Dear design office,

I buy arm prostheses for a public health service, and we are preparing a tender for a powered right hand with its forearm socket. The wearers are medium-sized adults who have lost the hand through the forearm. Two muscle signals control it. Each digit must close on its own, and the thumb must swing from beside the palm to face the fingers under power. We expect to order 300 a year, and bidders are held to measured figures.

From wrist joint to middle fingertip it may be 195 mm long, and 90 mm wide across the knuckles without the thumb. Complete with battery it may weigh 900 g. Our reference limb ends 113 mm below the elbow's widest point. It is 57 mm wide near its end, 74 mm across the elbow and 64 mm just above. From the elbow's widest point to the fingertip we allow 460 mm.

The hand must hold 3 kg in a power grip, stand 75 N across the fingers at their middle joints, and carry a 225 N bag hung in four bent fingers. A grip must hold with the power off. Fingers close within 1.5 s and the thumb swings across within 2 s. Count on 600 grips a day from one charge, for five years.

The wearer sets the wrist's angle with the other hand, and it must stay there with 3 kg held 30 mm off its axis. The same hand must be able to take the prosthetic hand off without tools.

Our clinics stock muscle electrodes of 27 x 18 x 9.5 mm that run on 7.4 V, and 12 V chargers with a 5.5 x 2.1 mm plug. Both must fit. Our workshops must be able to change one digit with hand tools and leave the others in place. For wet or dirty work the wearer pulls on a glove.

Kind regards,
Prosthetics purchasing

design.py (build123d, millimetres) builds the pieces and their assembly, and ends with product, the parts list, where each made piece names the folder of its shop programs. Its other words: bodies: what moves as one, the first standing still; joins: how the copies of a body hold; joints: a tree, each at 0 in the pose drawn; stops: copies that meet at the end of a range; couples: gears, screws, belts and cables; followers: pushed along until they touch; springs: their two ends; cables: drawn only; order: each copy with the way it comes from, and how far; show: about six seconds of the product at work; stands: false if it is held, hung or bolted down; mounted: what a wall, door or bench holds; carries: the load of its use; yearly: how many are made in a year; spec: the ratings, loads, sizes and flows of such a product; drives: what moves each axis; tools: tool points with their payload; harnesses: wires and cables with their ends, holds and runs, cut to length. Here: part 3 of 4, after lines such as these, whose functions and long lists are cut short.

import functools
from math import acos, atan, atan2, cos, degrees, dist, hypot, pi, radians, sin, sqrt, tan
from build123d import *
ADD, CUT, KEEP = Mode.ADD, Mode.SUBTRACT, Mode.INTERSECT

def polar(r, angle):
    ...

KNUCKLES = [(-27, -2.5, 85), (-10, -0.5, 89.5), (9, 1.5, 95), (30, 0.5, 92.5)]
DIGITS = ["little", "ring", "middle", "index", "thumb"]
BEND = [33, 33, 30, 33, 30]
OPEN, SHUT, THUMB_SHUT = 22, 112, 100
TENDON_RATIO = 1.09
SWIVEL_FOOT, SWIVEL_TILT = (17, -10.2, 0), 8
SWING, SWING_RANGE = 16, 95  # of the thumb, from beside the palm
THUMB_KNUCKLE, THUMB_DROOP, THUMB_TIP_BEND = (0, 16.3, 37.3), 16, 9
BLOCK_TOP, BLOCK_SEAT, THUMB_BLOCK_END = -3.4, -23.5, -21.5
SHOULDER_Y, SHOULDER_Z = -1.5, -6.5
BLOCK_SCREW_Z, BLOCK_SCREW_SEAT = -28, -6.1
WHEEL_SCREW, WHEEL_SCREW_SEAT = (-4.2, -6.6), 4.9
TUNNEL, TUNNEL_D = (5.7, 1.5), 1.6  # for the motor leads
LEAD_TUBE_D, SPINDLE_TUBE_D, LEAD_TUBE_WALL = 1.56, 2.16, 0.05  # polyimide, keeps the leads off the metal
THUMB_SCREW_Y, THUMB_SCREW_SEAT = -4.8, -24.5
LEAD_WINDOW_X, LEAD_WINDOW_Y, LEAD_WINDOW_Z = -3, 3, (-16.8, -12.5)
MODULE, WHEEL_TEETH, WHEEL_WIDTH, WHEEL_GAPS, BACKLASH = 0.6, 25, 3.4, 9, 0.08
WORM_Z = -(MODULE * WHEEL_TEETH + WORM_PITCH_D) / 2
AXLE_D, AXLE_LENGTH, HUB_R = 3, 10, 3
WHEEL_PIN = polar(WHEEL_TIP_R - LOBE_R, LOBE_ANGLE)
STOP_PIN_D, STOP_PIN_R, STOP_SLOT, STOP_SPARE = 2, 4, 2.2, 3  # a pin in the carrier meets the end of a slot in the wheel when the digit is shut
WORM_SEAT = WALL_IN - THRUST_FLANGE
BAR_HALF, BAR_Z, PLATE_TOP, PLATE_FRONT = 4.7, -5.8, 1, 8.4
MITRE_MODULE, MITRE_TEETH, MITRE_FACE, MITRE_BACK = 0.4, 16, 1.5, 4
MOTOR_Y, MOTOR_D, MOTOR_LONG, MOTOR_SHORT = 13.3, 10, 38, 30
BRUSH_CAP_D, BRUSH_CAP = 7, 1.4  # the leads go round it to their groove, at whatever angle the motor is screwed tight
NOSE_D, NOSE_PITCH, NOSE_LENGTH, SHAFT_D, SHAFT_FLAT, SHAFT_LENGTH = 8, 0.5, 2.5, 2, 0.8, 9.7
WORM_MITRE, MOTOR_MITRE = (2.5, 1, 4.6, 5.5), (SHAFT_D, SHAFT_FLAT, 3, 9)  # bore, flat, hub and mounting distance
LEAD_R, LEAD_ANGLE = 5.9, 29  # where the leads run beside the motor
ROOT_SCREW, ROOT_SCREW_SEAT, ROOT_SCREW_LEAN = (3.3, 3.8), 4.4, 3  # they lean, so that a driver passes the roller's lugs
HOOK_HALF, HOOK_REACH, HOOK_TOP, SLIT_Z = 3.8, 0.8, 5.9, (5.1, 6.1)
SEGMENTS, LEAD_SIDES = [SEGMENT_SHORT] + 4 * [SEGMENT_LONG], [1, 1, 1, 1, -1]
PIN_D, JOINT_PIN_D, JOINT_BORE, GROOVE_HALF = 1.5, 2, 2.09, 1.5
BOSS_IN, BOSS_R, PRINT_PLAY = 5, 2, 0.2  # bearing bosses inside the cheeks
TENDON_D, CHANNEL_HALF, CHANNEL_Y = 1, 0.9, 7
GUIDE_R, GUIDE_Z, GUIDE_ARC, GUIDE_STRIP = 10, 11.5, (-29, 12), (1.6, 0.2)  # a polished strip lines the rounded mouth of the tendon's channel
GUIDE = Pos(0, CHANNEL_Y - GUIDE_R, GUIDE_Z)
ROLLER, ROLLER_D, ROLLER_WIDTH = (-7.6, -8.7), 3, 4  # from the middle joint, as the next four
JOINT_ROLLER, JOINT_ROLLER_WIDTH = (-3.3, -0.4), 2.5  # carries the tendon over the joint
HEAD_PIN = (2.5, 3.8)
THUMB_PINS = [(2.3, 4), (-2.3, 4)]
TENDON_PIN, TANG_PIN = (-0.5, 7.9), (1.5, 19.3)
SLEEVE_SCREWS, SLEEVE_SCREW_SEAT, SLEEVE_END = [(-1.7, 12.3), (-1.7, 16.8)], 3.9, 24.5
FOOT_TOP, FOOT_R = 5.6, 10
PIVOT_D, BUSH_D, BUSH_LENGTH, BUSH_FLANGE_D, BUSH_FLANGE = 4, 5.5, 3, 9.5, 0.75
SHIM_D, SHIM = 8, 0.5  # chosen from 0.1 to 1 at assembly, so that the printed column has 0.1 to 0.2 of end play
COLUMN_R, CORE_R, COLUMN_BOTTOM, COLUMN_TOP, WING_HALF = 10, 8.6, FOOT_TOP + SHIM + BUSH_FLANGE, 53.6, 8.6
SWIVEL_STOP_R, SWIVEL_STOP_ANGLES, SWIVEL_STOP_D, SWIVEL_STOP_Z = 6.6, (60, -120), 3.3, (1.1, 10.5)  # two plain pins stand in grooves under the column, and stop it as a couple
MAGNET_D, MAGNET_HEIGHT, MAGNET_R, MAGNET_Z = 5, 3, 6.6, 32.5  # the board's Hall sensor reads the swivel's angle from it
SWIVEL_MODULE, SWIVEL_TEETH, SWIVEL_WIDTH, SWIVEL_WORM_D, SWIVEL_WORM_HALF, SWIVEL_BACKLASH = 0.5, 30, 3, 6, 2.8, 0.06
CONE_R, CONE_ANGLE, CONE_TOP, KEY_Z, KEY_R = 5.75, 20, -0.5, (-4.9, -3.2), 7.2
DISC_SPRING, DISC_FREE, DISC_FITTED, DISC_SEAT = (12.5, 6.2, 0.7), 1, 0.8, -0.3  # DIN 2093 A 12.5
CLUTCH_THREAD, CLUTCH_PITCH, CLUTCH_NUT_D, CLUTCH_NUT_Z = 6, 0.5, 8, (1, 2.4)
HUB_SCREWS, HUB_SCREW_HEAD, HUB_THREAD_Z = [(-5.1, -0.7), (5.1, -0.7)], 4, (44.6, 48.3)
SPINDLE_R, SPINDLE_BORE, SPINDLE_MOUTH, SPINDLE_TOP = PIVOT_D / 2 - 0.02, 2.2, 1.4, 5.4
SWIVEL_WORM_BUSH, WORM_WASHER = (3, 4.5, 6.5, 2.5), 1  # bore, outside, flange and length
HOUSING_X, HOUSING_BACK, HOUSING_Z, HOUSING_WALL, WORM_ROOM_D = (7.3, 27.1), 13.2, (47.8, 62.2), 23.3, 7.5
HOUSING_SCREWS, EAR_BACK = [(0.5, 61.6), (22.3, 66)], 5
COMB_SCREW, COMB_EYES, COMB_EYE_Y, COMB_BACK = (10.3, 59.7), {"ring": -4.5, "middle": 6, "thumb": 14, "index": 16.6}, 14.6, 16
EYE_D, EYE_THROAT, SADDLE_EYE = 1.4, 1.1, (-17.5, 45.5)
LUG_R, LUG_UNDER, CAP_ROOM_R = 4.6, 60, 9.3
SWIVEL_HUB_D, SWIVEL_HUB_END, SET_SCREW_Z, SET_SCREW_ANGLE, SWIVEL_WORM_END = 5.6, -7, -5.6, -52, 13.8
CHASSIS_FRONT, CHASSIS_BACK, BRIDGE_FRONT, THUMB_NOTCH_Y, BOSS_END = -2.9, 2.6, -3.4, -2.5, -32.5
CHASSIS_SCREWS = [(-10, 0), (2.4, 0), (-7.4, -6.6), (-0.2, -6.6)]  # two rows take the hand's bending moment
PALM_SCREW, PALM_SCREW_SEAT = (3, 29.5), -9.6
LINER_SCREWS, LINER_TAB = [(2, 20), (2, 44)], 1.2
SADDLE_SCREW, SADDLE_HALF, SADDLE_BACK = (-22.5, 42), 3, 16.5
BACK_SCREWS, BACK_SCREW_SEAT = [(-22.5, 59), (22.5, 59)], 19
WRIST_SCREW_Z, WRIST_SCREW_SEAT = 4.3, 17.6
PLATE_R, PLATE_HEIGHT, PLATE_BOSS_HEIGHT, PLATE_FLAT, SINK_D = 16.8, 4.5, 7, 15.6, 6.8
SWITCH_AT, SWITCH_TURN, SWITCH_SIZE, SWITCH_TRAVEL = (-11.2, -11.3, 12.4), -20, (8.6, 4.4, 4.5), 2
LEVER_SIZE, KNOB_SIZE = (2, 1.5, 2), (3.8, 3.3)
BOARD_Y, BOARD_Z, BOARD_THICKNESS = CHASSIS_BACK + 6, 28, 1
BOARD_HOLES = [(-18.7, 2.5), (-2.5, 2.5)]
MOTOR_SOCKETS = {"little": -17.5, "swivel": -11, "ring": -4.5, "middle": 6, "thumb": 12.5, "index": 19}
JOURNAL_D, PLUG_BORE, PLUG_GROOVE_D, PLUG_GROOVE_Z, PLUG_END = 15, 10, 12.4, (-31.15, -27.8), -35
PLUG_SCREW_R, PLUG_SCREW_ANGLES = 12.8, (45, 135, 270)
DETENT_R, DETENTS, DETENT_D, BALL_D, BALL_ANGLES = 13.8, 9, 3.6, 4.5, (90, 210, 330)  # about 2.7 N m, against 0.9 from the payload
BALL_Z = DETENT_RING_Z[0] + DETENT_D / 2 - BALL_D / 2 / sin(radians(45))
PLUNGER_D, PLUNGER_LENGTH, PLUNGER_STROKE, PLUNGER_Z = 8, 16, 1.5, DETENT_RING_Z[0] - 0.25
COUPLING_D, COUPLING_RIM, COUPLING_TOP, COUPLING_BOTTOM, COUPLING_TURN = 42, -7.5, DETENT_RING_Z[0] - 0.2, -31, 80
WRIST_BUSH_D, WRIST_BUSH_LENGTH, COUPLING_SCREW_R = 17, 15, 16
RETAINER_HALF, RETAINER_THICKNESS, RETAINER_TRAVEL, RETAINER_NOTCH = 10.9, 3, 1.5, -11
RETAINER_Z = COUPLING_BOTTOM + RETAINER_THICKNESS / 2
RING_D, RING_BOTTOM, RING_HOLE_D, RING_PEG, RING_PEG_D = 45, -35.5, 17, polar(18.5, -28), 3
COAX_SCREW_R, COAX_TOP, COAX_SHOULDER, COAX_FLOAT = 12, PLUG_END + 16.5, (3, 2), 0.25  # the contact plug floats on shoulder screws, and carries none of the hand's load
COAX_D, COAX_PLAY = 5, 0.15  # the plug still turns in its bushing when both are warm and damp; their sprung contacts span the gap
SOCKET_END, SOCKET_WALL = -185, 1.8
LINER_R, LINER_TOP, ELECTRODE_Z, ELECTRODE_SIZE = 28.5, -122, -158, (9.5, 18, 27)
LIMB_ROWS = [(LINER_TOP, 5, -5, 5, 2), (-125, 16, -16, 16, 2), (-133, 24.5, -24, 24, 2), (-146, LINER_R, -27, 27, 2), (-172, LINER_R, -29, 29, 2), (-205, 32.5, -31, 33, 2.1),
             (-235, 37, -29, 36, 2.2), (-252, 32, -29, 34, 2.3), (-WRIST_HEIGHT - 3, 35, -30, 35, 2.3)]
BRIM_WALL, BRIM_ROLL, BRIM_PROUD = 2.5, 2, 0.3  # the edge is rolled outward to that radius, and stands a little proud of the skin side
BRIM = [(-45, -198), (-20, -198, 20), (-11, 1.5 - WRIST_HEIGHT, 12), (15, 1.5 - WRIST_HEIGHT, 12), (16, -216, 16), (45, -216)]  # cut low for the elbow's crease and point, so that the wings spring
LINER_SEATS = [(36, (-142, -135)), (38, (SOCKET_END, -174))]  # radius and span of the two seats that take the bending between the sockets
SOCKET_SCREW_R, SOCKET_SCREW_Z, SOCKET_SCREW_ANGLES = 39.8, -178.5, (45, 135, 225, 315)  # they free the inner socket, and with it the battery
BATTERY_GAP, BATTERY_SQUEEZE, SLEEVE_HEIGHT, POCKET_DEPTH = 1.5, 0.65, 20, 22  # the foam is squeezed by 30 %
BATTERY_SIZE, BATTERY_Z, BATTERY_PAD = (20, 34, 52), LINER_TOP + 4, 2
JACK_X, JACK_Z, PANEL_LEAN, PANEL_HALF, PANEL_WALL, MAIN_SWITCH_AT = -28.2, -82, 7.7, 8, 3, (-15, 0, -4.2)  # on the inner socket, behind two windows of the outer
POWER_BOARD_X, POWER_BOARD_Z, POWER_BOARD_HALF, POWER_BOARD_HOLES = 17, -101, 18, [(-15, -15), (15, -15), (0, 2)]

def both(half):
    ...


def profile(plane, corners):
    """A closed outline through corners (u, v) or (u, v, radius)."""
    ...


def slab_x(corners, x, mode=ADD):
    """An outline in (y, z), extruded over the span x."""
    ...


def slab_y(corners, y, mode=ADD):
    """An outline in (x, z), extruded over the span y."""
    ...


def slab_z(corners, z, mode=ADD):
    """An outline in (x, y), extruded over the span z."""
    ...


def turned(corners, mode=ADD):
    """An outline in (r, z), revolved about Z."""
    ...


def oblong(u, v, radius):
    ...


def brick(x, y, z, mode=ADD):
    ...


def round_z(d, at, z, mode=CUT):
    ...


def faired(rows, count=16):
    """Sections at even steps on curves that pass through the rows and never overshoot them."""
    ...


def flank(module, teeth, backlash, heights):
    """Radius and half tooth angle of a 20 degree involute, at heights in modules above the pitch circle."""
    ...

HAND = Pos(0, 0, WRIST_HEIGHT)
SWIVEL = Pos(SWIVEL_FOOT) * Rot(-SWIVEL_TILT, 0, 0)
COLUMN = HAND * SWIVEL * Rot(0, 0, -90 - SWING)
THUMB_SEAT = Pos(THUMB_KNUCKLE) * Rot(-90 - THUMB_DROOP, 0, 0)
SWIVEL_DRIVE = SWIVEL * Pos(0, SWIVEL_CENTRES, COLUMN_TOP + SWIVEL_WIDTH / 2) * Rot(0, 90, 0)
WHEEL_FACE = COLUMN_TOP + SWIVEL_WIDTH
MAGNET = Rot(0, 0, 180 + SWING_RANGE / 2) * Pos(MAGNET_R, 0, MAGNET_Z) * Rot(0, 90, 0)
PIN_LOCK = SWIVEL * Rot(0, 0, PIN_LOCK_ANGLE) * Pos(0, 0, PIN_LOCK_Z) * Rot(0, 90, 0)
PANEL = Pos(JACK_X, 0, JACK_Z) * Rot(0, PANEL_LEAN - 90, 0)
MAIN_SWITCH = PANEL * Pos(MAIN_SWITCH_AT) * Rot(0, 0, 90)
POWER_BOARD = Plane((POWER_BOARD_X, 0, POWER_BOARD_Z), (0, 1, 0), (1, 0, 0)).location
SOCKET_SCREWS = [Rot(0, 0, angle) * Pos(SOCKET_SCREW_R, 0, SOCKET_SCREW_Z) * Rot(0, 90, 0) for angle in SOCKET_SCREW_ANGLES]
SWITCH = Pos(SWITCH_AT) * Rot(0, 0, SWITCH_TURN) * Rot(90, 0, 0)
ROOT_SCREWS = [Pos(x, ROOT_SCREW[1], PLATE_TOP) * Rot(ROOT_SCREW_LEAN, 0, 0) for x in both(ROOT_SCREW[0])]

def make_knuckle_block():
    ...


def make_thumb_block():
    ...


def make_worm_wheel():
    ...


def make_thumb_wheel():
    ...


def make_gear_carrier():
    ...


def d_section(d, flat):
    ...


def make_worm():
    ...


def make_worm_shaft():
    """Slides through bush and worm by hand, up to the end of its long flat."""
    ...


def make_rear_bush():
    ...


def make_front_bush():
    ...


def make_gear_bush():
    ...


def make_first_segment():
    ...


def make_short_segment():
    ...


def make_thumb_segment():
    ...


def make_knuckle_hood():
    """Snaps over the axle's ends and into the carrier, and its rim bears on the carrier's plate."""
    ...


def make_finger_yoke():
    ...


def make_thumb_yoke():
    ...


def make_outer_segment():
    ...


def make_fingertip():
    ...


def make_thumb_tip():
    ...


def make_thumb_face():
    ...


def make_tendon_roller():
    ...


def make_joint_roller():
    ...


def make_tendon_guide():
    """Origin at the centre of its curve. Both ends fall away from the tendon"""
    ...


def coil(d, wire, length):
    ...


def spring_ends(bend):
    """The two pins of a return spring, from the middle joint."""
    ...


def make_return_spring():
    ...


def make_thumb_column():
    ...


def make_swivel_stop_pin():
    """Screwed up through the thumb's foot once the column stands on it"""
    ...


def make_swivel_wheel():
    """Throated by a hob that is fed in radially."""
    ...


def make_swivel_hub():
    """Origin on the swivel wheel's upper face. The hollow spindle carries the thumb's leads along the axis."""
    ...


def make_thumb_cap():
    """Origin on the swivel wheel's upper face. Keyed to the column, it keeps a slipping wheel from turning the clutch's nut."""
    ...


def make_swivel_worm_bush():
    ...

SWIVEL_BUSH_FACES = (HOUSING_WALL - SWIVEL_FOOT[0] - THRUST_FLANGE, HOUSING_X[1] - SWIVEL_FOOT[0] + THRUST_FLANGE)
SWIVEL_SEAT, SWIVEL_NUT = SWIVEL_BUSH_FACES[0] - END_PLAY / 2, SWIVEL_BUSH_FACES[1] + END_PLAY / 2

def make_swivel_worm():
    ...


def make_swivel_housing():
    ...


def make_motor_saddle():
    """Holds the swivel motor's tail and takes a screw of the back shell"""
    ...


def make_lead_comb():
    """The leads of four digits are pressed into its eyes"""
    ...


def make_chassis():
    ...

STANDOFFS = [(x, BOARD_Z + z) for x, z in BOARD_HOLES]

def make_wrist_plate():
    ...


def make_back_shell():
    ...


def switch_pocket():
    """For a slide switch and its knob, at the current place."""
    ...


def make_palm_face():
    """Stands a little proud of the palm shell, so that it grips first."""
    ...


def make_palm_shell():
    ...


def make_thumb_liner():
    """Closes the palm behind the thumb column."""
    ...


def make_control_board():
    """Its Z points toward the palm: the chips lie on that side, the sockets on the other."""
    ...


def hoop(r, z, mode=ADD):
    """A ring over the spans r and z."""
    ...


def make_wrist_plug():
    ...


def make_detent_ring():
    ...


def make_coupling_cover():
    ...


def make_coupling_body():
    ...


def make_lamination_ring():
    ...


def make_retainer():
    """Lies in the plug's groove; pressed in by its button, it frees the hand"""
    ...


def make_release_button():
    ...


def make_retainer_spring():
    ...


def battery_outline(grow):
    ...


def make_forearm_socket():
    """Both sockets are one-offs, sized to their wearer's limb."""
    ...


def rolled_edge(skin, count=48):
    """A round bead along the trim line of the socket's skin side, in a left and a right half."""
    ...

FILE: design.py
def make_inner_socket():
    """Takes the limb and holds on above the elbow; electrodes, battery, power board, switch and charge socket are fitted to it on the bench"""
    (thick, wide, _), (_, width, length), ((seat, (low, top)), (rim, (bottom, rim_top))) = BATTERY_SIZE, ELECTRODE_SIZE, LINER_SEATS
    seat, rim, walls = seat - PRINT_PLAY, rim - PRINT_PLAY, [SOCKET_WALL if row[0] > SOCKET_END else BRIM_WALL for row in LIMB_ROWS]
    outside = [(z + wall * (half < LINER_R), half + wall, y0 - wall, y1 + wall, n) for (z, half, y0, y1, n), wall in zip(LIMB_ROWS, walls)]
    with BuildPart() as liner:
        loft(faired(outside, 24))
        turned([(0, bottom), (rim, bottom), (rim, rim_top - 1), (rim - 1, rim_top), (0, rim_top)])
        turned([(0, top - 2.5), (seat - 2, top - 2.5), (seat - 2, low), (seat, low), (seat, top - 1), (seat - 1, top), (0, top)])
        for side in (-1, 1):
            brick(sorted((side * (LINER_R + 2), side * rim)), both(3.5), (low, top), CUT)  # for an electrode's lead
        slab_z(oblong(both(thick / 2 + 3), both(wide / 2 + 3), 3), (LINER_TOP - 9, BATTERY_Z + POCKET_DEPTH))
        with Locations(POWER_BOARD):
            for at in POWER_BOARD_HOLES:
                round_z(5, at, (thick / 2 - POWER_BOARD_X, 0), ADD)
                round_z(1.6, at, (thick / 2 - POWER_BOARD_X, 0))
        slab_y([(0, JACK_Z - 23), (JACK_X - 2, JACK_Z - 23), (JACK_X - 2, JACK_Z - 27), (0, LINER_TOP)], both(PANEL_HALF))  # bracket of the panel
        with Locations(PANEL):
            brick((-8, 7), both(PANEL_HALF), (-PANEL_WALL, 0))
            brick((-26, -8), both(PANEL_HALF), (MAIN_SWITCH_AT[2], MAIN_SWITCH_AT[2] + SWITCH_SIZE[2] + 1))
            round_z(8.2, (0, 0), (-PANEL_WALL, 0))
        with Locations(MAIN_SWITCH):
            switch_pocket()
        loft(faired(LIMB_ROWS, 24), mode=CUT)
        slab_x([*BRIM, (BRIM[-1][0], -300), (BRIM[0][0], -300)], both(50), CUT)
        add(rolled_edge(liner.faces().sort_by(SortBy.AREA)[-1]))
        slab_z(battery_outline(BATTERY_GAP), (BATTERY_Z - BATTERY_PAD, BATTERY_Z + POCKET_DEPTH), CUT)
        with Locations(*SOCKET_SCREWS):
            round_z(4, (0, 0), (-7.2, 0))
        slab_x(oblong(both(width / 2 + 0.15), (ELECTRODE_Z - length / 2 - 0.15, ELECTRODE_Z + length / 2 + 0.15), 3), both(rim), CUT)
    return liner.part


POWER_BOARD_OUTLINE = oblong(both(POWER_BOARD_HALF), both(POWER_BOARD_HALF), 1)


def make_power_board():
    with BuildPart() as board:
        slab_z(POWER_BOARD_OUTLINE, (0, BOARD_THICKNESS))
        with Locations(*POWER_BOARD_HOLES):
            Hole(1.1)
    return board.part


def make_battery_pad():
    with BuildPart() as pad:
        slab_z(battery_outline(1), (0, BATTERY_PAD))
    return pad.part


def make_battery_sleeve():
    with BuildPart() as collar:
        slab_z(battery_outline(BATTERY_GAP), (0, SLEEVE_HEIGHT))
        slab_z(battery_outline(-BATTERY_SQUEEZE), (0, SLEEVE_HEIGHT), CUT)
    return collar.part


def make_switch_knob():
    with BuildPart() as knob:
        slab_z(oblong(both(KNOB_SIZE[0] / 2), both(KNOB_SIZE[1] / 2), 0.4), (SWITCH_SIZE[2] + PRINT_PLAY, SWITCH_SIZE[2] + LEVER_SIZE[2]))
        brick(both(LEVER_SIZE[0] / 2 + 0.1), both(LEVER_SIZE[1] / 2 + 0.1), (0, 10), CUT)
    return knob.part


# Bought parts
def gear_motor(length):
    with BuildPart() as motor:
        turned([(0, -length), (BRUSH_CAP_D / 2, -length), (BRUSH_CAP_D / 2, BRUSH_CAP - length), (MOTOR_D / 2, BRUSH_CAP - length, 0.5), (MOTOR_D / 2, 0),
                (NOSE_D / 2, 0), (NOSE_D / 2, NOSE_LENGTH), (SHAFT_D / 2 + 0.02, NOSE_LENGTH), (SHAFT_D / 2 + 0.02, -3), (0, -3)])
    return motor.part


def make_long_motor():
    return gear_motor(MOTOR_LONG)


def make_short_motor():
    return gear_motor(MOTOR_SHORT)


def make_motor_shaft():
    with BuildPart() as shaft:
        round_z(SHAFT_D, (0, 0), (-2.95, SHAFT_LENGTH), ADD)
        brick((SHAFT_FLAT, 2), both(2), (NOSE_LENGTH + 0.5, SHAFT_LENGTH), CUT)
    return shaft.part


def mitre_gear(bore, flat, hub_d, mount):
    """Origin at the apex of the pitch cone."""
    cone = MITRE_MODULE * MITRE_TEETH / 2 / sin(radians(45))
    side = [(tan(radians(45) + atan(r / cone - 1)), half / cos(radians(45))) for r, half in flank(MITRE_MODULE, 2 * cone / MITRE_MODULE, 0.04, (-1.25, -0.3, 0.35, 1))]
    tooth = [(slope, -a) for slope, a in side] + side[::-1]
    rim = lambda depth: profile(Plane.XY.offset(-depth), [polar(depth * slope, a + k * 360 / MITRE_TEETH) for k in range(MITRE_TEETH) for slope, a in tooth])
    heel, toe = cone / cos(radians(45)), (cone - MITRE_FACE) / cos(radians(45))
    with BuildPart() as gear:
        loft([rim(1.5), rim(4.1)], ruled=True)
        turned([(0, -2.4), (toe - 2.4, -2.4), (toe - 1.6, -1.6), (heel - 1.6, -1.6), (heel - MITRE_BACK, -MITRE_BACK), (0, -MITRE_BACK)], KEEP)
        round_z(hub_d, (0, 0), (-mount, -MITRE_BACK), ADD)
        extrude(d_section(bore + 0.02, flat + 0.01), -mount, mode=CUT)
    return gear.part


def make_mitre_gear():
    return mitre_gear(*WORM_MITRE)


def make_motor_mitre_gear():
    return mitre_gear(*MOTOR_MITRE)


def make_swivel_bush():
    """Stands on its flange."""
    with BuildPart() as bush:
        turned([(PIVOT_D / 2 + 0.3, 0), (BUSH_FLANGE_D / 2, 0), (BUSH_FLANGE_D / 2, BUSH_FLANGE), (BUSH_D / 2, BUSH_FLANGE), (BUSH_D / 2, BUSH_LENGTH - 0.4), (BUSH_D / 2 - 0.2, BUSH_LENGTH), (PIVOT_D / 2 + 0.02, BUSH_LENGTH), (PIVOT_D / 2 + 0.02, 0.3)])
    return bush.part


def make_pin(d, length):
    with BuildPart() as pin:
        round_z(d, (0, 0), (0, length), ADD)
        chamfer(pin.edges().filter_by(GeomType.CIRCLE), d / 10)
    return pin.part


def make_grooved_pin(d, length, centre=False):
    """Three grooves throw up ridges, along the middle third or the last quarter."""
    with BuildPart() as pin:
        add(make_pin(d, length))
        with Locations((0, 0, length / 2 if centre else 7 * length / 8)), PolarLocations(d / 2 - 0.06, 3):
            run = length / 3 if centre else length / 4 - 0.4
            Box(0.16, 0.3, run)
            Box(0.2, 0.1, run, mode=CUT)
    return pin.part


def hex_corners(across):
    return [polar(across / 2 / cos(radians(30)), a) for a in range(0, 360, 60)]


def hexagon(across, z, mode=CUT):
    slab_z(hex_corners(across), z, mode)


def make_screw(d, length, head):
    """Cap, button, pan, countersunk and small flat heads, the shoulder screw and the headless set screw."""
    r, key = d / 2, {1.6: 1.5, 2: 1.5, 2.5: 2, 3: 2.5}[d]
    shank = [(0, -length), (0.76 * r, -length), (r, 0.12 * d - length)]
    with BuildPart() as screw:
        if head == "cap":
            rim = {1.6: 1.5, 2: 1.9, 2.5: 2.25, 3: 2.75}[d]
            turned([*shank, (r, 0), (rim, 0), (rim, d, d / 10), (0, d)])
            hexagon(key, (0.45 * d, d))
        elif head == "button":
            rim, top = d - 0.15, 0.55 * d
            turned([*shank, (r, 0), (rim, 0), (rim, 0.08 * d), (0.7 * rim, top, 0.5 * d), (0, top)])
            hexagon(key - 0.5, (0.2 * d, top))
        elif head == "pan":
            turned([*shank, (r, 0), (d, 0), (d, 0.8 * d, 0.45 * d), (0, 0.8 * d)])
            brick(both(0.55 * d), both(0.12 * d), (0.3 * d, d), CUT)
            brick(both(0.12 * d), both(0.55 * d), (0.3 * d, d), CUT)
        elif head == "countersunk":
            turned([*shank, (r, -0.62 * d), (1.12 * d, 0), (0, 0)])
            hexagon(key - 0.5, (-0.44 * d, 0))
        elif head == "flat":
            turned([*shank, (r, -r), (d, 0), (0, 0)])
            hexagon(0.6 * d, (-0.4 * d, 0))
        elif head == "shoulder":
            step, drop = COAX_SHOULDER[0] / 2, -COAX_SHOULDER[1]
            turned([*shank, (r, drop), (step, drop), (step, 0), (d, 0), (d, 0.8 * d, d / 10), (0, 0.8 * d)])
            hexagon(key, (0.3 * d, d))
        else:
            turned([*shank, (r, 0), (0, 0)])
            hexagon({1.6: 0.7, 2.5: 1.3, 3: 1.5}[d], (-r, 0))
    return screw.part


def make_nut(d, across_flats, height):
    with BuildPart() as nut:
        hexagon(across_flats, (0, height), ADD)
        Hole(d / 2)
    return nut.part


def make_insert(d):
    with BuildPart() as insert:
        round_z(d + 1, (0, 0), (-4, 0), ADD)
        Hole(d / 2)
    return insert.part


def make_clutch_spring():
    """As fitted, pressed by 0.2."""
    outer, inner, thickness = DISC_SPRING
    with BuildPart() as spring:
        turned([(outer / 2, 0), (outer / 2, thickness), (inner / 2, DISC_FITTED), (inner / 2, DISC_FITTED - thickness)])
    return spring.part

def make_clutch_nut():
    with BuildPart() as nut:
        hoop((CLUTCH_THREAD / 2, CLUTCH_NUT_D / 2), CLUTCH_NUT_Z)
        brick(both(CLUTCH_NUT_D), both(0.5), (CLUTCH_NUT_Z[1] - 0.5, CLUTCH_NUT_Z[1]), CUT)
    return nut.part


def make_swivel_pin():
    with BuildPart() as pin:
        add(make_pin(PIVOT_D, 10))
        round_z(2, (0, 0), (0, 3.5))  # M2, to draw it by
    return pin.part


def make_magnet():
    with BuildPart() as magnet:
        round_z(MAGNET_D, (0, 0), (0, MAGNET_HEIGHT), ADD)
    return magnet.part


def make_standoff():
    height = BOARD_Y - CHASSIS_BACK
    with BuildPart() as post:
        hexagon(4, (0, height), ADD)
        round_z(2, (0, 0), (-3, 0), ADD)
        round_z(2, (0, 0), (height - 4, height))
    return post.part


def make_plunger_body():
    with BuildPart() as body:
        round_z(PLUNGER_D, (0, 0), (-PLUNGER_LENGTH, 0), ADD)
        chamfer(body.edges().filter_by(GeomType.CIRCLE), 0.65)
        round_z(BALL_D - 0.06, (0, 0), (-0.3, 0))  # rolled in, keeps the ball
        round_z(BALL_D + 0.1, (0, 0), (-10, -0.27))
        brick(both(PLUNGER_D), both(0.6), (-PLUNGER_LENGTH, 1.5 - PLUNGER_LENGTH), CUT)
    return body.part


def make_ball():
    with BuildPart() as ball:
        Sphere(BALL_D / 2)
    return ball.part


def make_switch_body():
    length, width, height = SWITCH_SIZE
    with BuildPart() as body:
        brick(both(length / 2 - 0.2), both(width / 2 - 0.2), (0, height))  # base
        brick(both(length / 2), both(width / 2), (0.8, height))  # steel frame
        for x in both(4.1):
            brick((x - 0.15, x + 0.15), both(0.55), (-3, 1))  # its legs
        brick(both((LEVER_SIZE[0] + SWITCH_TRAVEL) / 2 + 0.1), both(LEVER_SIZE[1] / 2 + 0.1), (height - 1, height), CUT)
        for x in (-2, 0, 2):
            brick((x - 0.3, x + 0.3), both(0.2), (-3.2, 0))
    return body.part


def make_switch_lever():
    with BuildPart() as lever:
        with Locations((-SWITCH_TRAVEL / 2, 0)):
            brick(both(LEVER_SIZE[0] / 2), both(LEVER_SIZE[1] / 2), (SWITCH_SIZE[2] - 0.95, SWITCH_SIZE[2] + LEVER_SIZE[2]))
    return lever.part


def make_coaxial_bushing():
    with BuildPart() as bushing:
        round_z(PLUG_BORE - 0.06, (0, 0), (PLUG_END, COAX_TOP), ADD)
        round_z(COAX_D + COAX_PLAY, (0, 0), (PLUG_END, COAX_TOP - 2))
    return bushing.part


def make_coaxial_plug():
    """Origin under the lamination ring; its sockets point down."""
    with BuildPart() as plug:
        slab_z(oblong(both(11), both(COAX_SCREW_R + 3), 4), (-2, -0.05))
        slab_z(oblong(both(11), both(7), 1), (-8, -2))
        turned([(0, -1), (COAX_D / 2, -1), (COAX_D / 2, 14, 1.5), (0, 14)])
        for y in both(COAX_SCREW_R):
            round_z(COAX_SHOULDER[0] + 2 * COAX_FLOAT, (0, y), (-2, 0))
    return plug.part


def make_battery():
    with BuildPart() as pack:
        slab_z(battery_outline(0), (0, BATTERY_SIZE[2]))
    return pack.part


def make_electrode():
    thick, width, length = ELECTRODE_SIZE
    with BuildPart() as electrode:
        slab_x(oblong(both(width / 2), both(length / 2), 3), (0, thick))
        for z in (-9, 0, 9):
            slab_x(oblong(both(6), (z - 2, z + 2), 1), (-0.5, 0))  # skin contacts
    return electrode.part


def make_charge_socket():
    with BuildPart() as jack:
        turned([(0, -13), (3.25, -13), (3.25, -8), (4, -8), (4, 0), (5, 0), (5, 2), (2.85, 2), (2.85, -9), (1, -9), (1, 1), (0, 1)])
    return jack.part


def along(start, end):
    """The place of a spring between two points."""
    return Plane(start, z_dir=end - start).location


def across(at, length):
    """The place of a pin that lies along X, centred, at (y, z)."""
    return Pos(-length / 2, *at) * Rot(0, 90, 0)


def place(frame, *at):
    return [round(v, 3) for v in (frame * Pos(*at)).position]


def way(frame, *to):
    return [round(v, 5) for v in ((frame * Pos(*to)).position - frame.position).normalized()]


def move(frame, to, length):
    return [round(length * v, 3) for v in way(frame, *to)]


FROM_PALM, FROM_BACK, FROM_SIDE, FROM_BELOW = Rot(90, 0, 0), Rot(-90, 0, 0), Rot(0, 90, 0), Rot(180, 0, 0)
BLOCKS = [HAND * Pos(k) for k in KNUCKLES] + [COLUMN * THUMB_SEAT]
ROOTS = [block * Rot(bend, 0, 0) for block, bend in zip(BLOCKS, BEND)]
HEADS = [root * Pos(0, MOTOR_Y, length) for root, length in zip(ROOTS, SEGMENTS)]
TIPS = [head * Rot(TENDON_RATIO * (bend - OPEN), 0, 0) for head, bend in zip(HEADS[:4], BEND)] + [HEADS[4] * Rot(THUMB_TIP_BEND, 0, 0)]
WORM_AXES = [root * Pos(0, 0, WORM_Z) * FROM_BACK for root in ROOTS]
WORM_TURNS = [WHEEL_TEETH * bend + 90 for bend in BEND]
WORMS = [axis * Rot(0, 0, turn) for axis, turn in zip(WORM_AXES, WORM_TURNS)]
MOTOR_AXES = [root * Pos(0, MOTOR_Y, PLATE_TOP) * FROM_BELOW for root in ROOTS]
MOTORS = [axis * Rot(0, 0, -side * LEAD_ANGLE) for axis, side in zip(MOTOR_AXES, LEAD_SIDES)]
SHAFTS = [axis * Rot(0, 0, 180 / MITRE_TEETH - turn) for axis, turn in zip(MOTOR_AXES, WORM_TURNS)]
SWIVEL_WORM = HAND * SWIVEL_DRIVE * Rot(0, 0, -90 - SWIVEL_TEETH * SWING)
SET_SCREW = SWIVEL_WORM * Rot(0, 0, SET_SCREW_ANGLE) * Pos(SHAFT_FLAT + 2, 0, SET_SCREW_Z) * FROM_SIDE
SWIVEL_MOTOR = HAND * SWIVEL_DRIVE * Pos(0, 0, HOUSING_X[0] - SWIVEL_FOOT[0]) * Rot(0, 0, SWIVEL_TILT - 90)
CAP = COLUMN * Pos(0, 0, WHEEL_FACE)
BOARD = HAND * Pos(0, BOARD_Y + BOARD_THICKNESS, BOARD_Z) * FROM_PALM
COUPLING = HAND * Rot(0, 0, COUPLING_TURN)
COAX = COUPLING * Pos(0, 0, RING_BOTTOM)
ELECTRODES = [HAND * Rot(0, 0, turn) * Pos(LINER_R - 1.8, 0, ELECTRODE_Z) for turn in (0, 180)]
JACK, POWER, SWITCHES = HAND * PANEL, HAND * POWER_BOARD, [HAND * SWITCH, HAND * MAIN_SWITCH]

if __name__ == "__main__":
    block, wheel, carrier, worm, worm_shaft, mitre = make_knuckle_block(), make_worm_wheel(), make_gear_carrier(), make_worm(), make_worm_shaft(), make_mitre_gear()
    segment, hood, fork, outer, tip, roller = make_first_segment(), make_knuckle_hood(), make_finger_yoke(), make_outer_segment(), make_fingertip(), make_tendon_roller()
    long_motor, short_motor, motor_shaft, motor_mitre, bush = make_long_motor(), make_short_motor(), make_motor_shaft(), make_motor_mitre_gear(), make_swivel_bush()
    pin, grooved, screw = map(functools.cache, (make_pin, make_grooved_pin, make_screw))
    assembly = Compound(children=[
        HAND * make_forearm_socket(),  # Forearm socket-1
        HAND * make_inner_socket(),  # Inner socket-1
        HAND * Pos(0, 0, BATTERY_Z - BATTERY_PAD) * make_battery_pad(),  # Battery pad-1
        HAND * Pos(0, 0, BATTERY_Z) * make_battery_sleeve(),  # Battery sleeve-1
        *[HAND * at * screw(3, 6, "button") for at in SOCKET_SCREWS],  # Socket screw
        *[HAND * at * Pos(0, 0, LINER_SEATS[1][0] - 0.3 - SOCKET_SCREW_R) * make_insert(3) for at in SOCKET_SCREWS],  # Socket insert
        POWER * make_power_board(),  # Power board-1
        *[POWER * Pos(*at, BOARD_THICKNESS) * screw(2, 6, "pan") for at in POWER_BOARD_HOLES],  # Power board screw
        HAND * Pos(0, 0, BATTERY_Z) * make_battery(),  # Battery-1
        *[at * make_electrode() for at in ELECTRODES],  # Electrode
        JACK * make_charge_socket(),  # Charge socket-1
        JACK * Pos(0, 0, -PANEL_WALL) * FROM_BELOW * make_nut(8, 10, 2),  # Panel nut-1
        COUPLING * make_lamination_ring(),  # Lamination ring-1
        COUPLING * make_coupling_body(),  # Coupling body-1
        COUPLING * make_coupling_cover(),  # Coupling cover-1
        HAND * make_detent_ring(),  # Detent ring-1
        COUPLING * Pos(0, 0, COUPLING_TOP - 0.6 - WRIST_BUSH_LENGTH) * coil(WRIST_BUSH_D, 0.99, WRIST_BUSH_LENGTH),  # Wrist bush-1
        *[COUPLING * Pos(x, 0, RING_BOTTOM) * FROM_BELOW * screw(3, 10, "cap") for x in both(COUPLING_SCREW_R)],  # Coupling screw
        COUPLING * Pos(0, 0, COUPLING_BOTTOM) * make_retainer(),  # Retainer-1
        COUPLING * Pos(0, COUPLING_D / 2, RETAINER_Z) * FROM_BACK * make_release_button(),  # Release button-1
        COUPLING * Pos(0, RETAINER_NOTCH, RETAINER_Z) * FROM_PALM * make_retainer_spring(),  # Retainer spring-1
        *[COUPLING * Pos(*polar(DETENT_R, a), PLUNGER_Z) * make_plunger_body() for a in BALL_ANGLES],  # Detent plunger
        *[COUPLING * Pos(*polar(DETENT_R, a), BALL_Z) * make_ball() for a in BALL_ANGLES],  # Detent ball
        COAX * make_coaxial_plug(),  # Coaxial plug-1
        *[COAX * Pos(0, y, -COAX_SHOULDER[1]) * FROM_BELOW * screw(2.5, 6, "shoulder") for y in both(COAX_SCREW_R)],  # Coaxial plug screw
        HAND * make_coaxial_bushing(),  # Coaxial bushing-1
        HAND * make_wrist_plug(),  # Wrist plug-1
        HAND * make_wrist_plate(),  # Wrist plate-1
        *[HAND * Pos(*polar(PLUG_SCREW_R, a), PLATE_HEIGHT) * screw(3, 10, "countersunk") for a in PLUG_SCREW_ANGLES],  # Wrist screw
        *[HAND * Pos(*at, 0) * FROM_BELOW * screw(3, 10, "countersunk") for at in CHASSIS_SCREWS],  # Wrist screw
        HAND * make_chassis(),  # Chassis-1
        *[at * block for at in BLOCKS[:4]],  # Knuckle block
        *[at * Pos(0, BLOCK_SCREW_SEAT, BLOCK_SCREW_Z) * FROM_PALM * screw(3, 10, "button") for at in BLOCKS[:4]],  # Block screw
        *[at * Pos(*TUNNEL, BLOCK_SEAT) * coil(LEAD_TUBE_D, LEAD_TUBE_WALL, SHOULDER_Z - BLOCK_SEAT + 0.3) for at in BLOCKS[:4]],  # Lead tube
        BLOCKS[4] * Pos(-TUNNEL[0], TUNNEL[1], LEAD_WINDOW_Z[1] - 0.1) * coil(LEAD_TUBE_D, LEAD_TUBE_WALL, SHOULDER_Z - LEAD_WINDOW_Z[1] + 0.2),  # Thumb lead tube-1
        BLOCKS[4] * make_thumb_block(),  # Thumb block-1
        BLOCKS[4] * Pos(0, THUMB_SCREW_Y, THUMB_SCREW_SEAT) * FROM_BELOW * screw(3, 8, "button"),  # Thumb block screw-1
        *[at * wheel for at in BLOCKS[:4]],  # Worm wheel
        BLOCKS[4] * make_thumb_wheel(),  # Thumb worm wheel-1
        *[at * across(WHEEL_PIN, 3) * pin(PIN_D, 3) for at in BLOCKS[:4]],  # Wheel pin
        *[at * Pos(WHEEL_SCREW_SEAT, *WHEEL_SCREW) * FROM_SIDE * screw(2, 10, "pan") for at in BLOCKS],  # Wheel screw
        *[at * carrier for at in ROOTS],  # Gear carrier
        *[at * across((0, 0), AXLE_LENGTH) * pin(AXLE_D, AXLE_LENGTH) for at in ROOTS],  # Knuckle axle
        *[at * across((0, -STOP_PIN_R), 8) * pin(STOP_PIN_D, 8) for at in ROOTS],  # Stop pin
        *[at * worm for at in WORMS],  # Worm
        *[at * worm_shaft for at in WORMS],  # Worm shaft
        *[at * FROM_BELOW * Pos(0, 0, WORM_SEAT) * make_front_bush() for at in WORM_AXES],  # Front worm bush
        *[at * Pos(0, 0, WORM_SEAT) * make_rear_bush() for at in WORM_AXES],  # Rear worm bush
        *[at * Pos(0, MOTOR_Y, 0) * make_gear_bush() for at in ROOTS],  # Mitre bush
        *[at * Pos(0, 0, MOTOR_Y) * mitre for at in WORMS],  # Mitre gear
        *[at * Pos(0, 0, PLATE_TOP - WORM_Z) * motor_mitre for at in SHAFTS],  # Motor mitre gear
        *[at * short_motor for at in (MOTORS[0], SWIVEL_MOTOR)],  # Short motor
        *[at * motor_shaft for at in (SHAFTS[0], SWIVEL_WORM * Rot(0, 0, SET_SCREW_ANGLE) * Pos(0, 0, HOUSING_X[0] - SWIVEL_FOOT[0]))],  # Short motor shaft
        *[at * long_motor for at in MOTORS[1:]],  # Long motor
        *[at * motor_shaft for at in SHAFTS[1:]],  # Long motor shaft
        ROOTS[0] * make_short_segment(),  # Short segment-1
        *[at * segment for at in ROOTS[1:4]],  # First segment
        ROOTS[4] * make_thumb_segment(),  # Thumb segment-1
        *[at * lean * Pos(0, 0, ROOT_SCREW_SEAT) * screw(1.6, 8, "cap") for at in ROOTS for lean in ROOT_SCREWS],  # Root screw
        *[at * hood for at in ROOTS],  # Knuckle hood
        *[at * across(ROLLER, ROLLER_WIDTH) * roller for at in HEADS[:4]],  # Tendon roller
        *[at * across(JOINT_ROLLER, JOINT_ROLLER_WIDTH) * make_joint_roller() for at in HEADS[:4]],  # Joint roller
        *[at * GUIDE * make_tendon_guide() for at in ROOTS[:4]],  # Tendon guide
        *[at * across(p, 8) * grooved(PIN_D, 8) for at in HEADS[:4] for p in (ROLLER, JOINT_ROLLER)],  # Roller pin
        *[at * across(HEAD_PIN, 8) * grooved(PIN_D, 8) for at in HEADS[:4]],  # Head pin
        *[at * across((0, 0), 14) * grooved(JOINT_PIN_D, 14, True) for at in HEADS],  # Joint pin
        *[HEADS[4] * across(p, 14) * grooved(PIN_D, 14) for p in THUMB_PINS],  # Thumb lock pin
        *[at * along(*spring_ends(bend)) * Pos(0, 0, PIN_D / 2) * make_return_spring() for at, bend in zip(HEADS[:4], BEND)],  # Return spring
        *[at * fork for at in TIPS[:4]],  # Finger yoke
        TIPS[4] * make_thumb_yoke(),  # Thumb yoke-1
        *[at * across(TENDON_PIN, 12) * grooved(JOINT_PIN_D, 12) for at in TIPS[:4]],  # Tendon pin
        *[at * across(TANG_PIN, 6) * grooved(PIN_D, 6) for at in TIPS[:4]],  # Anchor pin
        *[at * outer for at in TIPS[:3]],  # Outer segment
        TIPS[3] * outer,  # Index outer segment-1
        *[at * tip for at in TIPS[:3]],  # Fingertip
        TIPS[3] * tip,  # Index fingertip-1
        TIPS[4] * make_thumb_tip(),  # Thumb tip-1
        TIPS[4] * make_thumb_face(),  # Thumb face-1
        *[at * Pos(SLEEVE_SCREW_SEAT, *p) * FROM_SIDE * screw(1.6, 6, "pan") for at in TIPS for p in SLEEVE_SCREWS],  # Segment screw
        COLUMN * make_thumb_column(),  # Thumb column-1
        COLUMN * Pos(0, 0, FOOT_TOP + SHIM) * bush,  # Swivel bush-1
        HAND * SWIVEL * Pos(0, 0, LUG_UNDER - BUSH_FLANGE) * bush,  # Swivel bush-2
        HAND * SWIVEL * Pos(0, 0, 0.4) * make_swivel_pin(),  # Swivel pin-1
        HAND * PIN_LOCK * Pos(0, 0, PIVOT_D / 2 + 6) * screw(2.5, 6, "set"),  # Pin set screw-1
        HAND * SWIVEL * Pos(0, 0, FOOT_TOP) * coil(SHIM_D, (SHIM_D - PIVOT_D - 0.1) / 2, SHIM),  # Swivel shim-1
        *[HAND * SWIVEL * Pos(*polar(SWIVEL_STOP_R, a)) * make_swivel_stop_pin() for a in SWIVEL_STOP_ANGLES],  # Swivel stop pin
        COLUMN * MAGNET * make_magnet(),  # Swivel magnet-1
        CAP * make_swivel_hub(),  # Swivel hub-1
        CAP * Pos(0, 0, DISC_SEAT) * make_clutch_spring(),  # Clutch disc spring-1
        CAP * make_clutch_nut(),  # Clutch nut-1
        COLUMN * Pos(0, 0, COLUMN_TOP) * make_swivel_wheel(),  # Swivel wheel-1
        CAP * make_thumb_cap(),  # Thumb cap-1
        CAP * Pos(0, 0, SPINDLE_TOP + 0.2) * FROM_BELOW * coil(SPINDLE_TUBE_D, LEAD_TUBE_WALL, 9.3),  # Spindle tube-1
        *[CAP * Pos(*at, KEY_Z[1]) * screw(2, 8, "flat") for at in HUB_SCREWS],  # Hub screw
        HAND * make_swivel_housing(),  # Swivel housing-1
        SWIVEL_WORM * make_swivel_worm(),  # Swivel worm-1
        *[HAND * SWIVEL_DRIVE * Pos(0, 0, z) * turn * make_swivel_worm_bush() for z, turn in zip(SWIVEL_BUSH_FACES, (Rot(), FROM_BELOW))],  # Swivel worm bush
        SWIVEL_WORM * Pos(0, 0, SWIVEL_NUT) * coil(6, 1.9, WORM_WASHER),  # Worm washer-1
        SWIVEL_WORM * Pos(0, 0, SWIVEL_NUT + WORM_WASHER) * make_nut(2, 4, 1.6),  # Worm nut-1
        SET_SCREW * screw(1.6, 2, "set"),  # Set screw-1
        HAND * make_motor_saddle(),  # Motor saddle-1
        HAND * Pos(BACK_SCREWS[0][0], SADDLE_BACK, BACK_SCREWS[0][1]) * FROM_BACK * make_insert(2.5),  # Saddle insert-1
        *[HAND * Pos(x, EAR_BACK, z) * FROM_BACK * screw(2.5, 6, "cap") for x, z in (*HOUSING_SCREWS, SADDLE_SCREW)],  # Housing screw
        HAND * make_lead_comb(),  # Lead comb-1
        HAND * Pos(COMB_SCREW[0], COMB_BACK, COMB_SCREW[1]) * FROM_BACK * screw(2, 6, "pan"),  # Comb screw-1
        HAND * make_thumb_liner(),  # Thumb liner-1
        *[HAND * Pos(x, CHASSIS_BACK + LINER_TAB, z) * FROM_BACK * screw(2, 6, "pan") for x, z in LINER_SCREWS],  # Small screw
        *[HAND * Pos(x, CHASSIS_BACK, z) * FROM_BACK * make_standoff() for x, z in STANDOFFS],  # Standoff
        BOARD * make_control_board(),  # Control board-1
        *[BOARD * Pos(at) * FROM_BELOW * screw(2, 4, "pan") for at in BOARD_HOLES],  # Board screw
        HAND * make_palm_shell(),  # Palm shell-1
        HAND * make_palm_face(),  # Palm face-1
        HAND * Pos(PALM_SCREW[0], PALM_SCREW_SEAT, PALM_SCREW[1]) * FROM_PALM * screw(3, 12, "button"),  # Palm screw-1
        *[at * make_switch_body() for at in SWITCHES],  # Slide switch body
        *[at * Pos(SWITCH_TRAVEL, 0, 0) * make_switch_lever() for at in SWITCHES],  # Slide switch lever
        *[at * Pos(SWITCH_TRAVEL / 2, 0, 0) * make_switch_knob() for at in SWITCHES],  # Switch knob
        HAND * make_back_shell(),  # Back shell-1
        HAND * Pos(BACK_SCREWS[0][0], BACK_SCREW_SEAT, BACK_SCREWS[0][1]) * FROM_BACK * screw(2.5, 6, "button"),  # Shell screw-1
        HAND * Pos(0, WRIST_SCREW_SEAT, WRIST_SCREW_Z) * FROM_BACK * screw(2.5, 6, "button"),  # Shell screw-2
        HAND * Pos(BACK_SCREWS[1][0], BACK_SCREW_SEAT, BACK_SCREWS[1][1]) * FROM_BACK * screw(2.5, 10, "button"),  # Long shell screw-1
    ])


def copies(name, *numbers):
    return [f"{name}-{n}" for n in numbers]


def made(folder, material, finish, *threads):
    return {"folder": folder, "material": material, "finish": finish, **({"threads": list(threads)} if threads else {})}


def bought(name, material, finish, grams, *threads):
    return {"bought": name, "material": material, "finish": finish, "grams": grams, **({"threads": list(threads)} if threads else {})}


def thread(d, pitch, z0, z1, male=True):
    return {"male": male, "d": d, "pitch": pitch, "from": [0, 0, z0], "to": [0, 0, z1]}


def put(names, frame, to, travel, **more):
    return {"put": [names] if isinstance(names, str) else names, "from": way(frame, *to), "travel": travel, **more}


def hinge(name, on, frame, axis, **more):
    return {"name": name, "type": "hinge", "on": on, "moves": name, "at": place(frame, 0, 0, 0), "axis": way(frame, *axis), **more}


def slide(name, on, frame, axis, travel, **more):
    return {**hinge(name, on, frame, axis, range=travel, **more), "type": "slide"}


X, Y, Z, LEFT, FRONT, DOWN = (1, 0, 0), (0, 1, 0), (0, 0, 1), (-1, 0, 0), (0, -1, 0), (0, 0, -1)
BLACK, PALE, SKIN, SILVER, STEEL = "#2b2c31 plastic", "#d5cfc8 plastic", "#e9bd94 plastic", "aluminium", "stainless steel"
LONG_MOTOR = "coreless planetary gear motor 10 x 38, 64:1, 7.4 V, 340 rpm, 0.07 N m, 0.14 N m at 1 A"
SHORT_MOTOR = "coreless planetary gear motor 10 x 30, 64:1, 7.4 V, 340 rpm, 0.036 N m, 0.09 N m at 0.65 A"
MITRE_GEAR = "mitre bevel gear, module 0.4, 16 teeth, D-bore {0}, hub {2}, mounting distance {3}, steel"
SLIDE_SWITCH = "slide switch SPDT, 8.6 x 4.4, 2 mm travel, lever 2"
PLUNGER = "ball plunger M8 x 16, slot, steel, heavy spring, 36 to 60 N"
MOTOR_NAMES = ["Short motor-1", *copies("Long motor", 1, 2, 3, 4)]
SHAFT_NAMES = ["Short motor shaft-1", *copies("Long motor shaft", 1, 2, 3, 4)]
SEGMENT_NAMES = ["Short segment-1", *copies("First segment", 1, 2, 3), "Thumb segment-1"]
BLOCK_NAMES = [*copies("Knuckle block", 1, 2, 3, 4), "Thumb block-1"]
WHEEL_NAMES = [*copies("Worm wheel", 1, 2, 3, 4), "Thumb worm wheel-1"]
TUBE_NAMES = [*copies("Lead tube", 1, 2, 3, 4), "Thumb lead tube-1"]
YOKE_NAMES = [*copies("Finger yoke", 1, 2, 3, 4), "Thumb yoke-1"]
OUTER_NAMES = [*copies("Outer segment", 1, 2, 3), "Index outer segment-1", "Thumb tip-1"]
TIP_NAMES = [*copies("Fingertip", 1, 2, 3), "Index fingertip-1"]
SWIVEL_STOPS = copies("Swivel stop pin", 1, 2)

bodies, joins, joints, stops, couples, drives, springs, tendons, digit_steps = {}, [], [], [], [], [], [], [], []
locked = [("Worm nut-1", "Swivel worm-1"), ("Set screw-1", "Swivel worm-1"), ("Short motor-2", "Swivel housing-1"), *[(f"Detent plunger-{n}", "Coupling body-1") for n in (1, 2, 3)],
          ("Clutch nut-1", "Swivel hub-1"), *[(name, "Thumb block-1") for name in copies("Hub screw", 1, 2)], ("Pin set screw-1", "Wrist plate-1"), *[(name, "Wrist plate-1") for name in SWIVEL_STOPS],
          ("Coupling cover-1", "Coupling body-1"), ("Release button-1", "Retainer-1"), ("Panel nut-1", "Charge socket-1"), *[(name, "Chassis-1") for name in copies("Wrist screw", 4, 5, 6, 7)]]

for k, digit in enumerate(DIGITS):
    n, finger, root, head, outer_frame = k + 1, digit != "thumb", ROOTS[k], HEADS[k], TIPS[k]
    base, first, fork_name, frame_name = "wrist" if finger else "swivel", SEGMENT_NAMES[k], YOKE_NAMES[k], f"Gear carrier-{n}"
    root_screws, segment_screws, roller_pins = (copies(name, 2 * n - 1, 2 * n) for name in ("Root screw", "Segment screw", "Roller pin"))
    wheel_name, cross_pins, bushes = WHEEL_NAMES[k], [f"Knuckle axle-{n}", f"Stop pin-{n}"], [f"Rear worm bush-{n}", f"Front worm bush-{n}"]
    travel = [OPEN - BEND[k], (SHUT if finger else THUMB_SHUT) - BEND[k]]
    bodies[digit] = [frame_name, *cross_pins, *bushes, f"Mitre bush-{n}", MOTOR_NAMES[k], first, *root_screws, f"Knuckle hood-{n}", f"Joint pin-{n}"]
    bodies[f"{digit} worm"] = [f"Worm-{n}", f"Worm shaft-{n}", f"Mitre gear-{n}"]
    bodies[f"{digit} motor"] = [SHAFT_NAMES[k], f"Motor mitre gear-{n}"]
    joins += [*[[name, frame_name, "glue"] for name in (*cross_pins, f"Mitre bush-{n}")], *[[name, frame_name, "press"] for name in bushes], [f"Mitre gear-{n}", f"Worm shaft-{n}", "glue"],
              *[[f"Knuckle hood-{n}", seat, "snap"] for seat in (frame_name, cross_pins[0])], [f"Joint pin-{n}", first, "press"], [TUBE_NAMES[k], BLOCK_NAMES[k], "glue"]]
    locked += [(MOTOR_NAMES[k], frame_name), *[(name, frame_name) for name in root_screws], (f"Wheel screw-{n}", BLOCK_NAMES[k]), (f"Block screw-{n}" if finger else "Thumb block screw-1", BLOCK_NAMES[k])]
    joints += [hinge(digit, base, root, X, range=travel), hinge(f"{digit} worm", digit, WORM_AXES[k], Z), hinge(f"{digit} motor", digit, MOTOR_AXES[k], Z)]
    couples += [{"follows": f"{digit} worm", "drive": digit, "ratio": WHEEL_TEETH, "between": [f"Worm-{n}", wheel_name]},
                {"follows": f"{digit} motor", "drive": f"{digit} worm", "ratio": -1, "between": [f"Motor mitre gear-{n}", f"Mitre gear-{n}"]}]
    stops += [{"joint": digit, "at": at, "between": pair} for at, pair in zip(travel, ([frame_name, BLOCK_NAMES[k]], [cross_pins[1], wheel_name]))]
    drives.append({"joint": digit, "by": [MOTOR_NAMES[k], SHAFT_NAMES[k]], "rated": 0.58 if k else 0.3, "peak": 1.15 if k else 0.75, "speed": 81})  # 25:1 at a third efficiency, in MoS2 grease; a grip closes above the rated torque, then the worm holds it
    steps = [{"put": [frame_name]},
             *[{"put": [name], "path": [move(root, to, 3.6), move(root, X, 14)]} for name, to in zip(bushes, (FRONT, Y))], put(f"Worm-{n}", root, X, 14),
             {"group": f"{digit} shaft", "steps": [{"put": [f"Worm shaft-{n}"]}, put(f"Mitre gear-{n}", root, Y, 6)]}, put(f"@{digit} shaft", root, Y, 28),
             *[{"group": f"{digit} wheel", "steps": [{"put": [wheel_name]}, put(f"Wheel pin-{n}", root, X, 6)]}] * finger, put(f"@{digit} wheel" if finger else wheel_name, root, Z, 20), put(cross_pins, root, X, 14),
             put(f"Motor mitre gear-{n}", root, Z, 14), put(f"Mitre bush-{n}", root, Z, 12), put([MOTOR_NAMES[k], SHAFT_NAMES[k]], root, Z, 18),
             *[{"group": f"{digit} segment", "steps": [{"put": [first]}, {"put": [f"Tendon guide-{n}"], "path": [move(root, Y, 4), move(root, DOWN, 16)]}]}] * finger,
             {"put": [f"@{digit} segment" if finger else first], "path": [move(root, Y, HOOK_REACH), move(root, Z, 42)]}, put(root_screws, root * ROOT_SCREWS[0], Z, 12)]
    if finger:
        bodies[digit] += [*roller_pins, f"Head pin-{n}", f"Tendon guide-{n}", f"Tendon roller-{n}", f"Joint roller-{n}"]
        bodies[f"{digit} tip"] = [fork_name, f"Tendon pin-{n}", f"Anchor pin-{n}", f"Return spring-{n}", OUTER_NAMES[k], TIP_NAMES[k], *segment_screws]
        joins += [*[[p, first, "press"] for p in (*roller_pins, f"Head pin-{n}")], [f"Tendon pin-{n}", fork_name, "press"], [f"Anchor pin-{n}", fork_name, "press"],
                  [f"Wheel pin-{n}", wheel_name, "glue"], [f"Tendon guide-{n}", first, "glue"], [TIP_NAMES[k], OUTER_NAMES[k], "glue"]]
        joints.append(hinge(f"{digit} tip", digit, head, X, range=[TENDON_RATIO * v for v in travel]))
        stops.append({"joint": f"{digit} tip", "at": TENDON_RATIO * travel[0], "between": [fork_name, first]})
        couples.append({"follows": f"{digit} tip", "drive": digit, "ratio": TENDON_RATIO, "cable": True})  # the tendon's arms vary: it keeps within 3 degrees of this ratio, but ends 9 short
        springs.append({"copy": f"Return spring-{n}", "from": [digit, place(head, 0, *HEAD_PIN)], "to": [f"{digit} tip", place(outer_frame, 0, *TANG_PIN)]})
        # An endless loop of heat-set 0.7 UHMWPE braid, 1400 N, laid over a pin at each end and twisted; a half turn more or less sets its length. Its eyes aren't drawn
        guide_r = GUIDE_R + GUIDE_STRIP[1] + TENDON_D / 2
        tendons.append({"d": TENDON_D, "finish": "#8a8672 plastic", "through": [
            [base, place(BLOCKS[k], 0, *WHEEL_PIN), way(root, 0, 0.25, 1)], [digit, place(root * GUIDE, 0, guide_r, 0), way(root, *Z)],
            *[[digit, place(head, 0, y + side * (ROLLER_D + TENDON_D) / 2, z), way(root, *Z)] for (y, z), side in ((ROLLER, 1), (JOINT_ROLLER, -1))],
            [f"{digit} tip", place(outer_frame, 0, *TENDON_PIN), way(outer_frame, 0, 0.6, 0.8)]]})
        steps += [put(f"Head pin-{n}", root, X, 14), put([f"Tendon roller-{n}", f"Joint roller-{n}"], root, FRONT, 10), put(roller_pins, root, X, 14),
                  {"group": f"{digit} yoke", "steps": [{"put": [fork_name]}, put(f"Anchor pin-{n}", root, X, 16)]},
                  put(f"@{digit} yoke", root, Z, 14), put([f"Joint pin-{n}", f"Tendon pin-{n}"], root, X, 16), put(f"Return spring-{n}", outer_frame, Y, 10),
                  put(OUTER_NAMES[k], outer_frame, Z, 14), put(TIP_NAMES[k], outer_frame, Z, 8)]
    else:
        locks = copies("Thumb lock pin", 1, 2)
        bodies[digit] += [fork_name, OUTER_NAMES[k], "Thumb face-1", *segment_screws, *locks]
        joins += [*[[p, seat, "press"] for p in locks for seat in (first, fork_name)], ["Thumb face-1", OUTER_NAMES[k], "glue"]]
        steps += [put(fork_name, root, Z, 18), put([f"Joint pin-{n}", *locks], root, X, 16), put(OUTER_NAMES[k], outer_frame, Z, 14), put("Thumb face-1", outer_frame, FRONT, 8)]
    steps += [put(segment_screws, root, X, 10), put(f"Knuckle hood-{n}", root, DOWN, 24),
              {"group": f"{digit} block", "steps": [{"put": [BLOCK_NAMES[k]]}, put(TUBE_NAMES[k], BLOCKS[k], Z, 22)]}, put(f"@{digit} block", BLOCKS[k], FRONT, 22), put(f"Wheel screw-{n}", root, X, 14)]
    digit_steps.append({"group": digit, "steps": steps})


def lead_end(name, frame, length):
    return {"on": name, "by": "lead", "at": place(frame, 0, BRUSH_CAP_D / 2, 0.4 - length), "out": way(frame, *Y), "row": way(frame, *X), "pitch": 0.7}


def led(frame, *points):
    return [place(frame, *p) for p in points]


def motor_leads(name, after, end, holds, run):
    """The bare leads are drawn through each piece as it goes on; they get their plug on the bench, before the digit goes on the hand."""
    socket = {"board": "Control board-1", "ref": f"J{list(MOTOR_SOCKETS).index(name) + 1}", "after": "Board screw-1", "fitted_in_place": True, "keyed": "each lead is cut to reach its own socket, and numbered"}
    return {"name": f"{name.capitalize()} leads", "after": after, "ends": {"motor": end, "board": socket}, "holds": holds, "runs": [["motor", *run, "board"]],
            "wires": [[f"{name.upper()}_{pole}", f"motor.{pin}", f"board.{pin}", f"AWG32 PTFE flex {colour}", 0.5] for pin, pole, colour in ((1, "A", "red"), (2, "B", "black"))]}


# From each knuckle block into the palm: where the leads are led, and their free lengths before and after the comb
PALM_WAYS = [([(-21.3, -1, 56), (-18.5, 0, 51.5)], 87, 10), ([(-4.3, 4, 64), (-4.4, 11, 65)], 90, 19), ([(13.5, 5, 67.5), (9, 12, 66)], 90, 19),
             ([(34, 4.5, 66), (23, 11.5, 66)], 100, 21), ([(17, 1, 64.4), (15, 11, 65)], 115, 21)]
SADDLE_HOLD = {"by": "Motor saddle-1", "at": place(HAND, SADDLE_EYE[0], (CHASSIS_BACK + EAR_BACK) / 2, SADDLE_EYE[1]), "along": Y}
harnesses = []
for k, (digit, side, (points, to_palm, to_board)) in enumerate(zip(DIGITS, LEAD_SIDES, PALM_WAYS)):
    x, y = polar(LEAD_R, side * LEAD_ANGLE - 90)
    hold = {"by": "Lead comb-1", "at": place(HAND, COMB_EYES[digit], COMB_EYE_Y, COMB_SCREW[1]), "along": DOWN} if k else SADDLE_HOLD
    run = [*led(ROOTS[k], (x, MOTOR_Y + y, 18), (x, MOTOR_Y + y, 8), (side * 5.3, 7.3, 1)), *led(BLOCKS[k], (side * 5.5, 4.5, -2), *[(side * TUNNEL[0], TUNNEL[1], z) for z in (-8, -12)])]
    run += led(BLOCKS[k], (-5, -1.5, -15)) + led(COLUMN, (-4.2, 3.6, 47.5), (0, 0, 54), (0, 0, 62)) if digit == "thumb" else led(BLOCKS[k], (*TUNNEL, BLOCK_SEAT))
    end = lead_end(MOTOR_NAMES[k], MOTORS[k], MOTOR_LONG if k else MOTOR_SHORT)
    harnesses.append(motor_leads(digit, MOTOR_NAMES[k], end, {"palm": {**hold, "after": "Board screw-1"}}, [to_palm, *run, *led(HAND, *points), "palm", to_board]))

WRIST_NETS = [("EMG_CLOSE", "AWG30 yellow", 0.01), ("EMG_OPEN", "AWG30 blue", 0.01), *2 * [("GND", "AWG26 black", 1.4)], *2 * [("VBAT", "AWG26 red", 1.4)]]
BATTERY_TOP = BATTERY_Z + BATTERY_SIZE[2]
ELECTRODE_WAYS = [(60, [(32, -2, -131), (24, -21, -122), (19, -26, -113)]), (90, [(-32, 2, -131), (-20, 22, -126), (0, 27, -118), (14, 27, -110)])]
harnesses += [
    motor_leads("swivel", "Short motor-2", lead_end("Short motor-2", SWIVEL_MOTOR, MOTOR_SHORT), {}, [18]),
    {"name": "Wrist leads", "after": "Board screw-1",
     "ends": {"rings": {"on": "Coaxial bushing-1", "by": "lead", "at": place(HAND, 0, 0, COAX_TOP), "out": Z, "pins": {str(k + 1): place(HAND, *polar(1.5, 60 * k), COAX_TOP) for k in range(6)}},
              "board": {"board": "Control board-1", "ref": "J7", "fitted_in_place": True}},
     "runs": [["rings", 41.5, *led(HAND, (0, 3, -2.5), (0, 8, 3)), "board"]],
     "wires": [[net, f"rings.{pin}", f"board.{pin}", size, amps] for pin, (net, size, amps) in enumerate(WRIST_NETS, 1)]},
    {"name": "Switch leads", "after": "Palm screw-1",
     "ends": {"switch": {"on": "Slide switch body-1", "by": "solder", "at": place(HAND * SWITCH, 0, 0, -3.2), "out": way(SWITCH, *DOWN), "row": way(SWITCH, *LEFT), "pitch": 2, "after": "Slide switch body-1"},
              "board": {"board": "Control board-1", "ref": "J8"}},
     "runs": [["switch", 26, *led(HAND, (-9.5, 1, 14), (-12, 8, 11)), "board"]],
     "wires": [[net, f"switch.{pin}", f"board.{pin}", f"AWG32 {colour}", 0.01] for pin, (net, colour) in enumerate((("GND", "black"), ("ON", "white"), ("OFF", "red")), 1)]},
    {"name": "Battery lead", "after": "Battery-1",
     "ends": {"battery": {"on": "Battery-1", "by": "lead", "at": place(HAND, 6, -9, BATTERY_TOP), "out": Z, "row": Y, "pitch": 1.6}, "board": {"board": "Power board-1", "ref": "J1"}},
     "runs": [["battery", 36, *led(HAND, (13, -9, BATTERY_TOP + 6)), "board"]],
     "wires": [[net, f"battery.{pin}", f"board.{pin}", f"AWG26 silicone {colour}", amps] for pin, (net, colour, amps) in enumerate([*2 * [("PACK", "red", 1.4)], ("NTC", "white", 0.01), *2 * [("GND", "black", 1.4)]], 1)]},
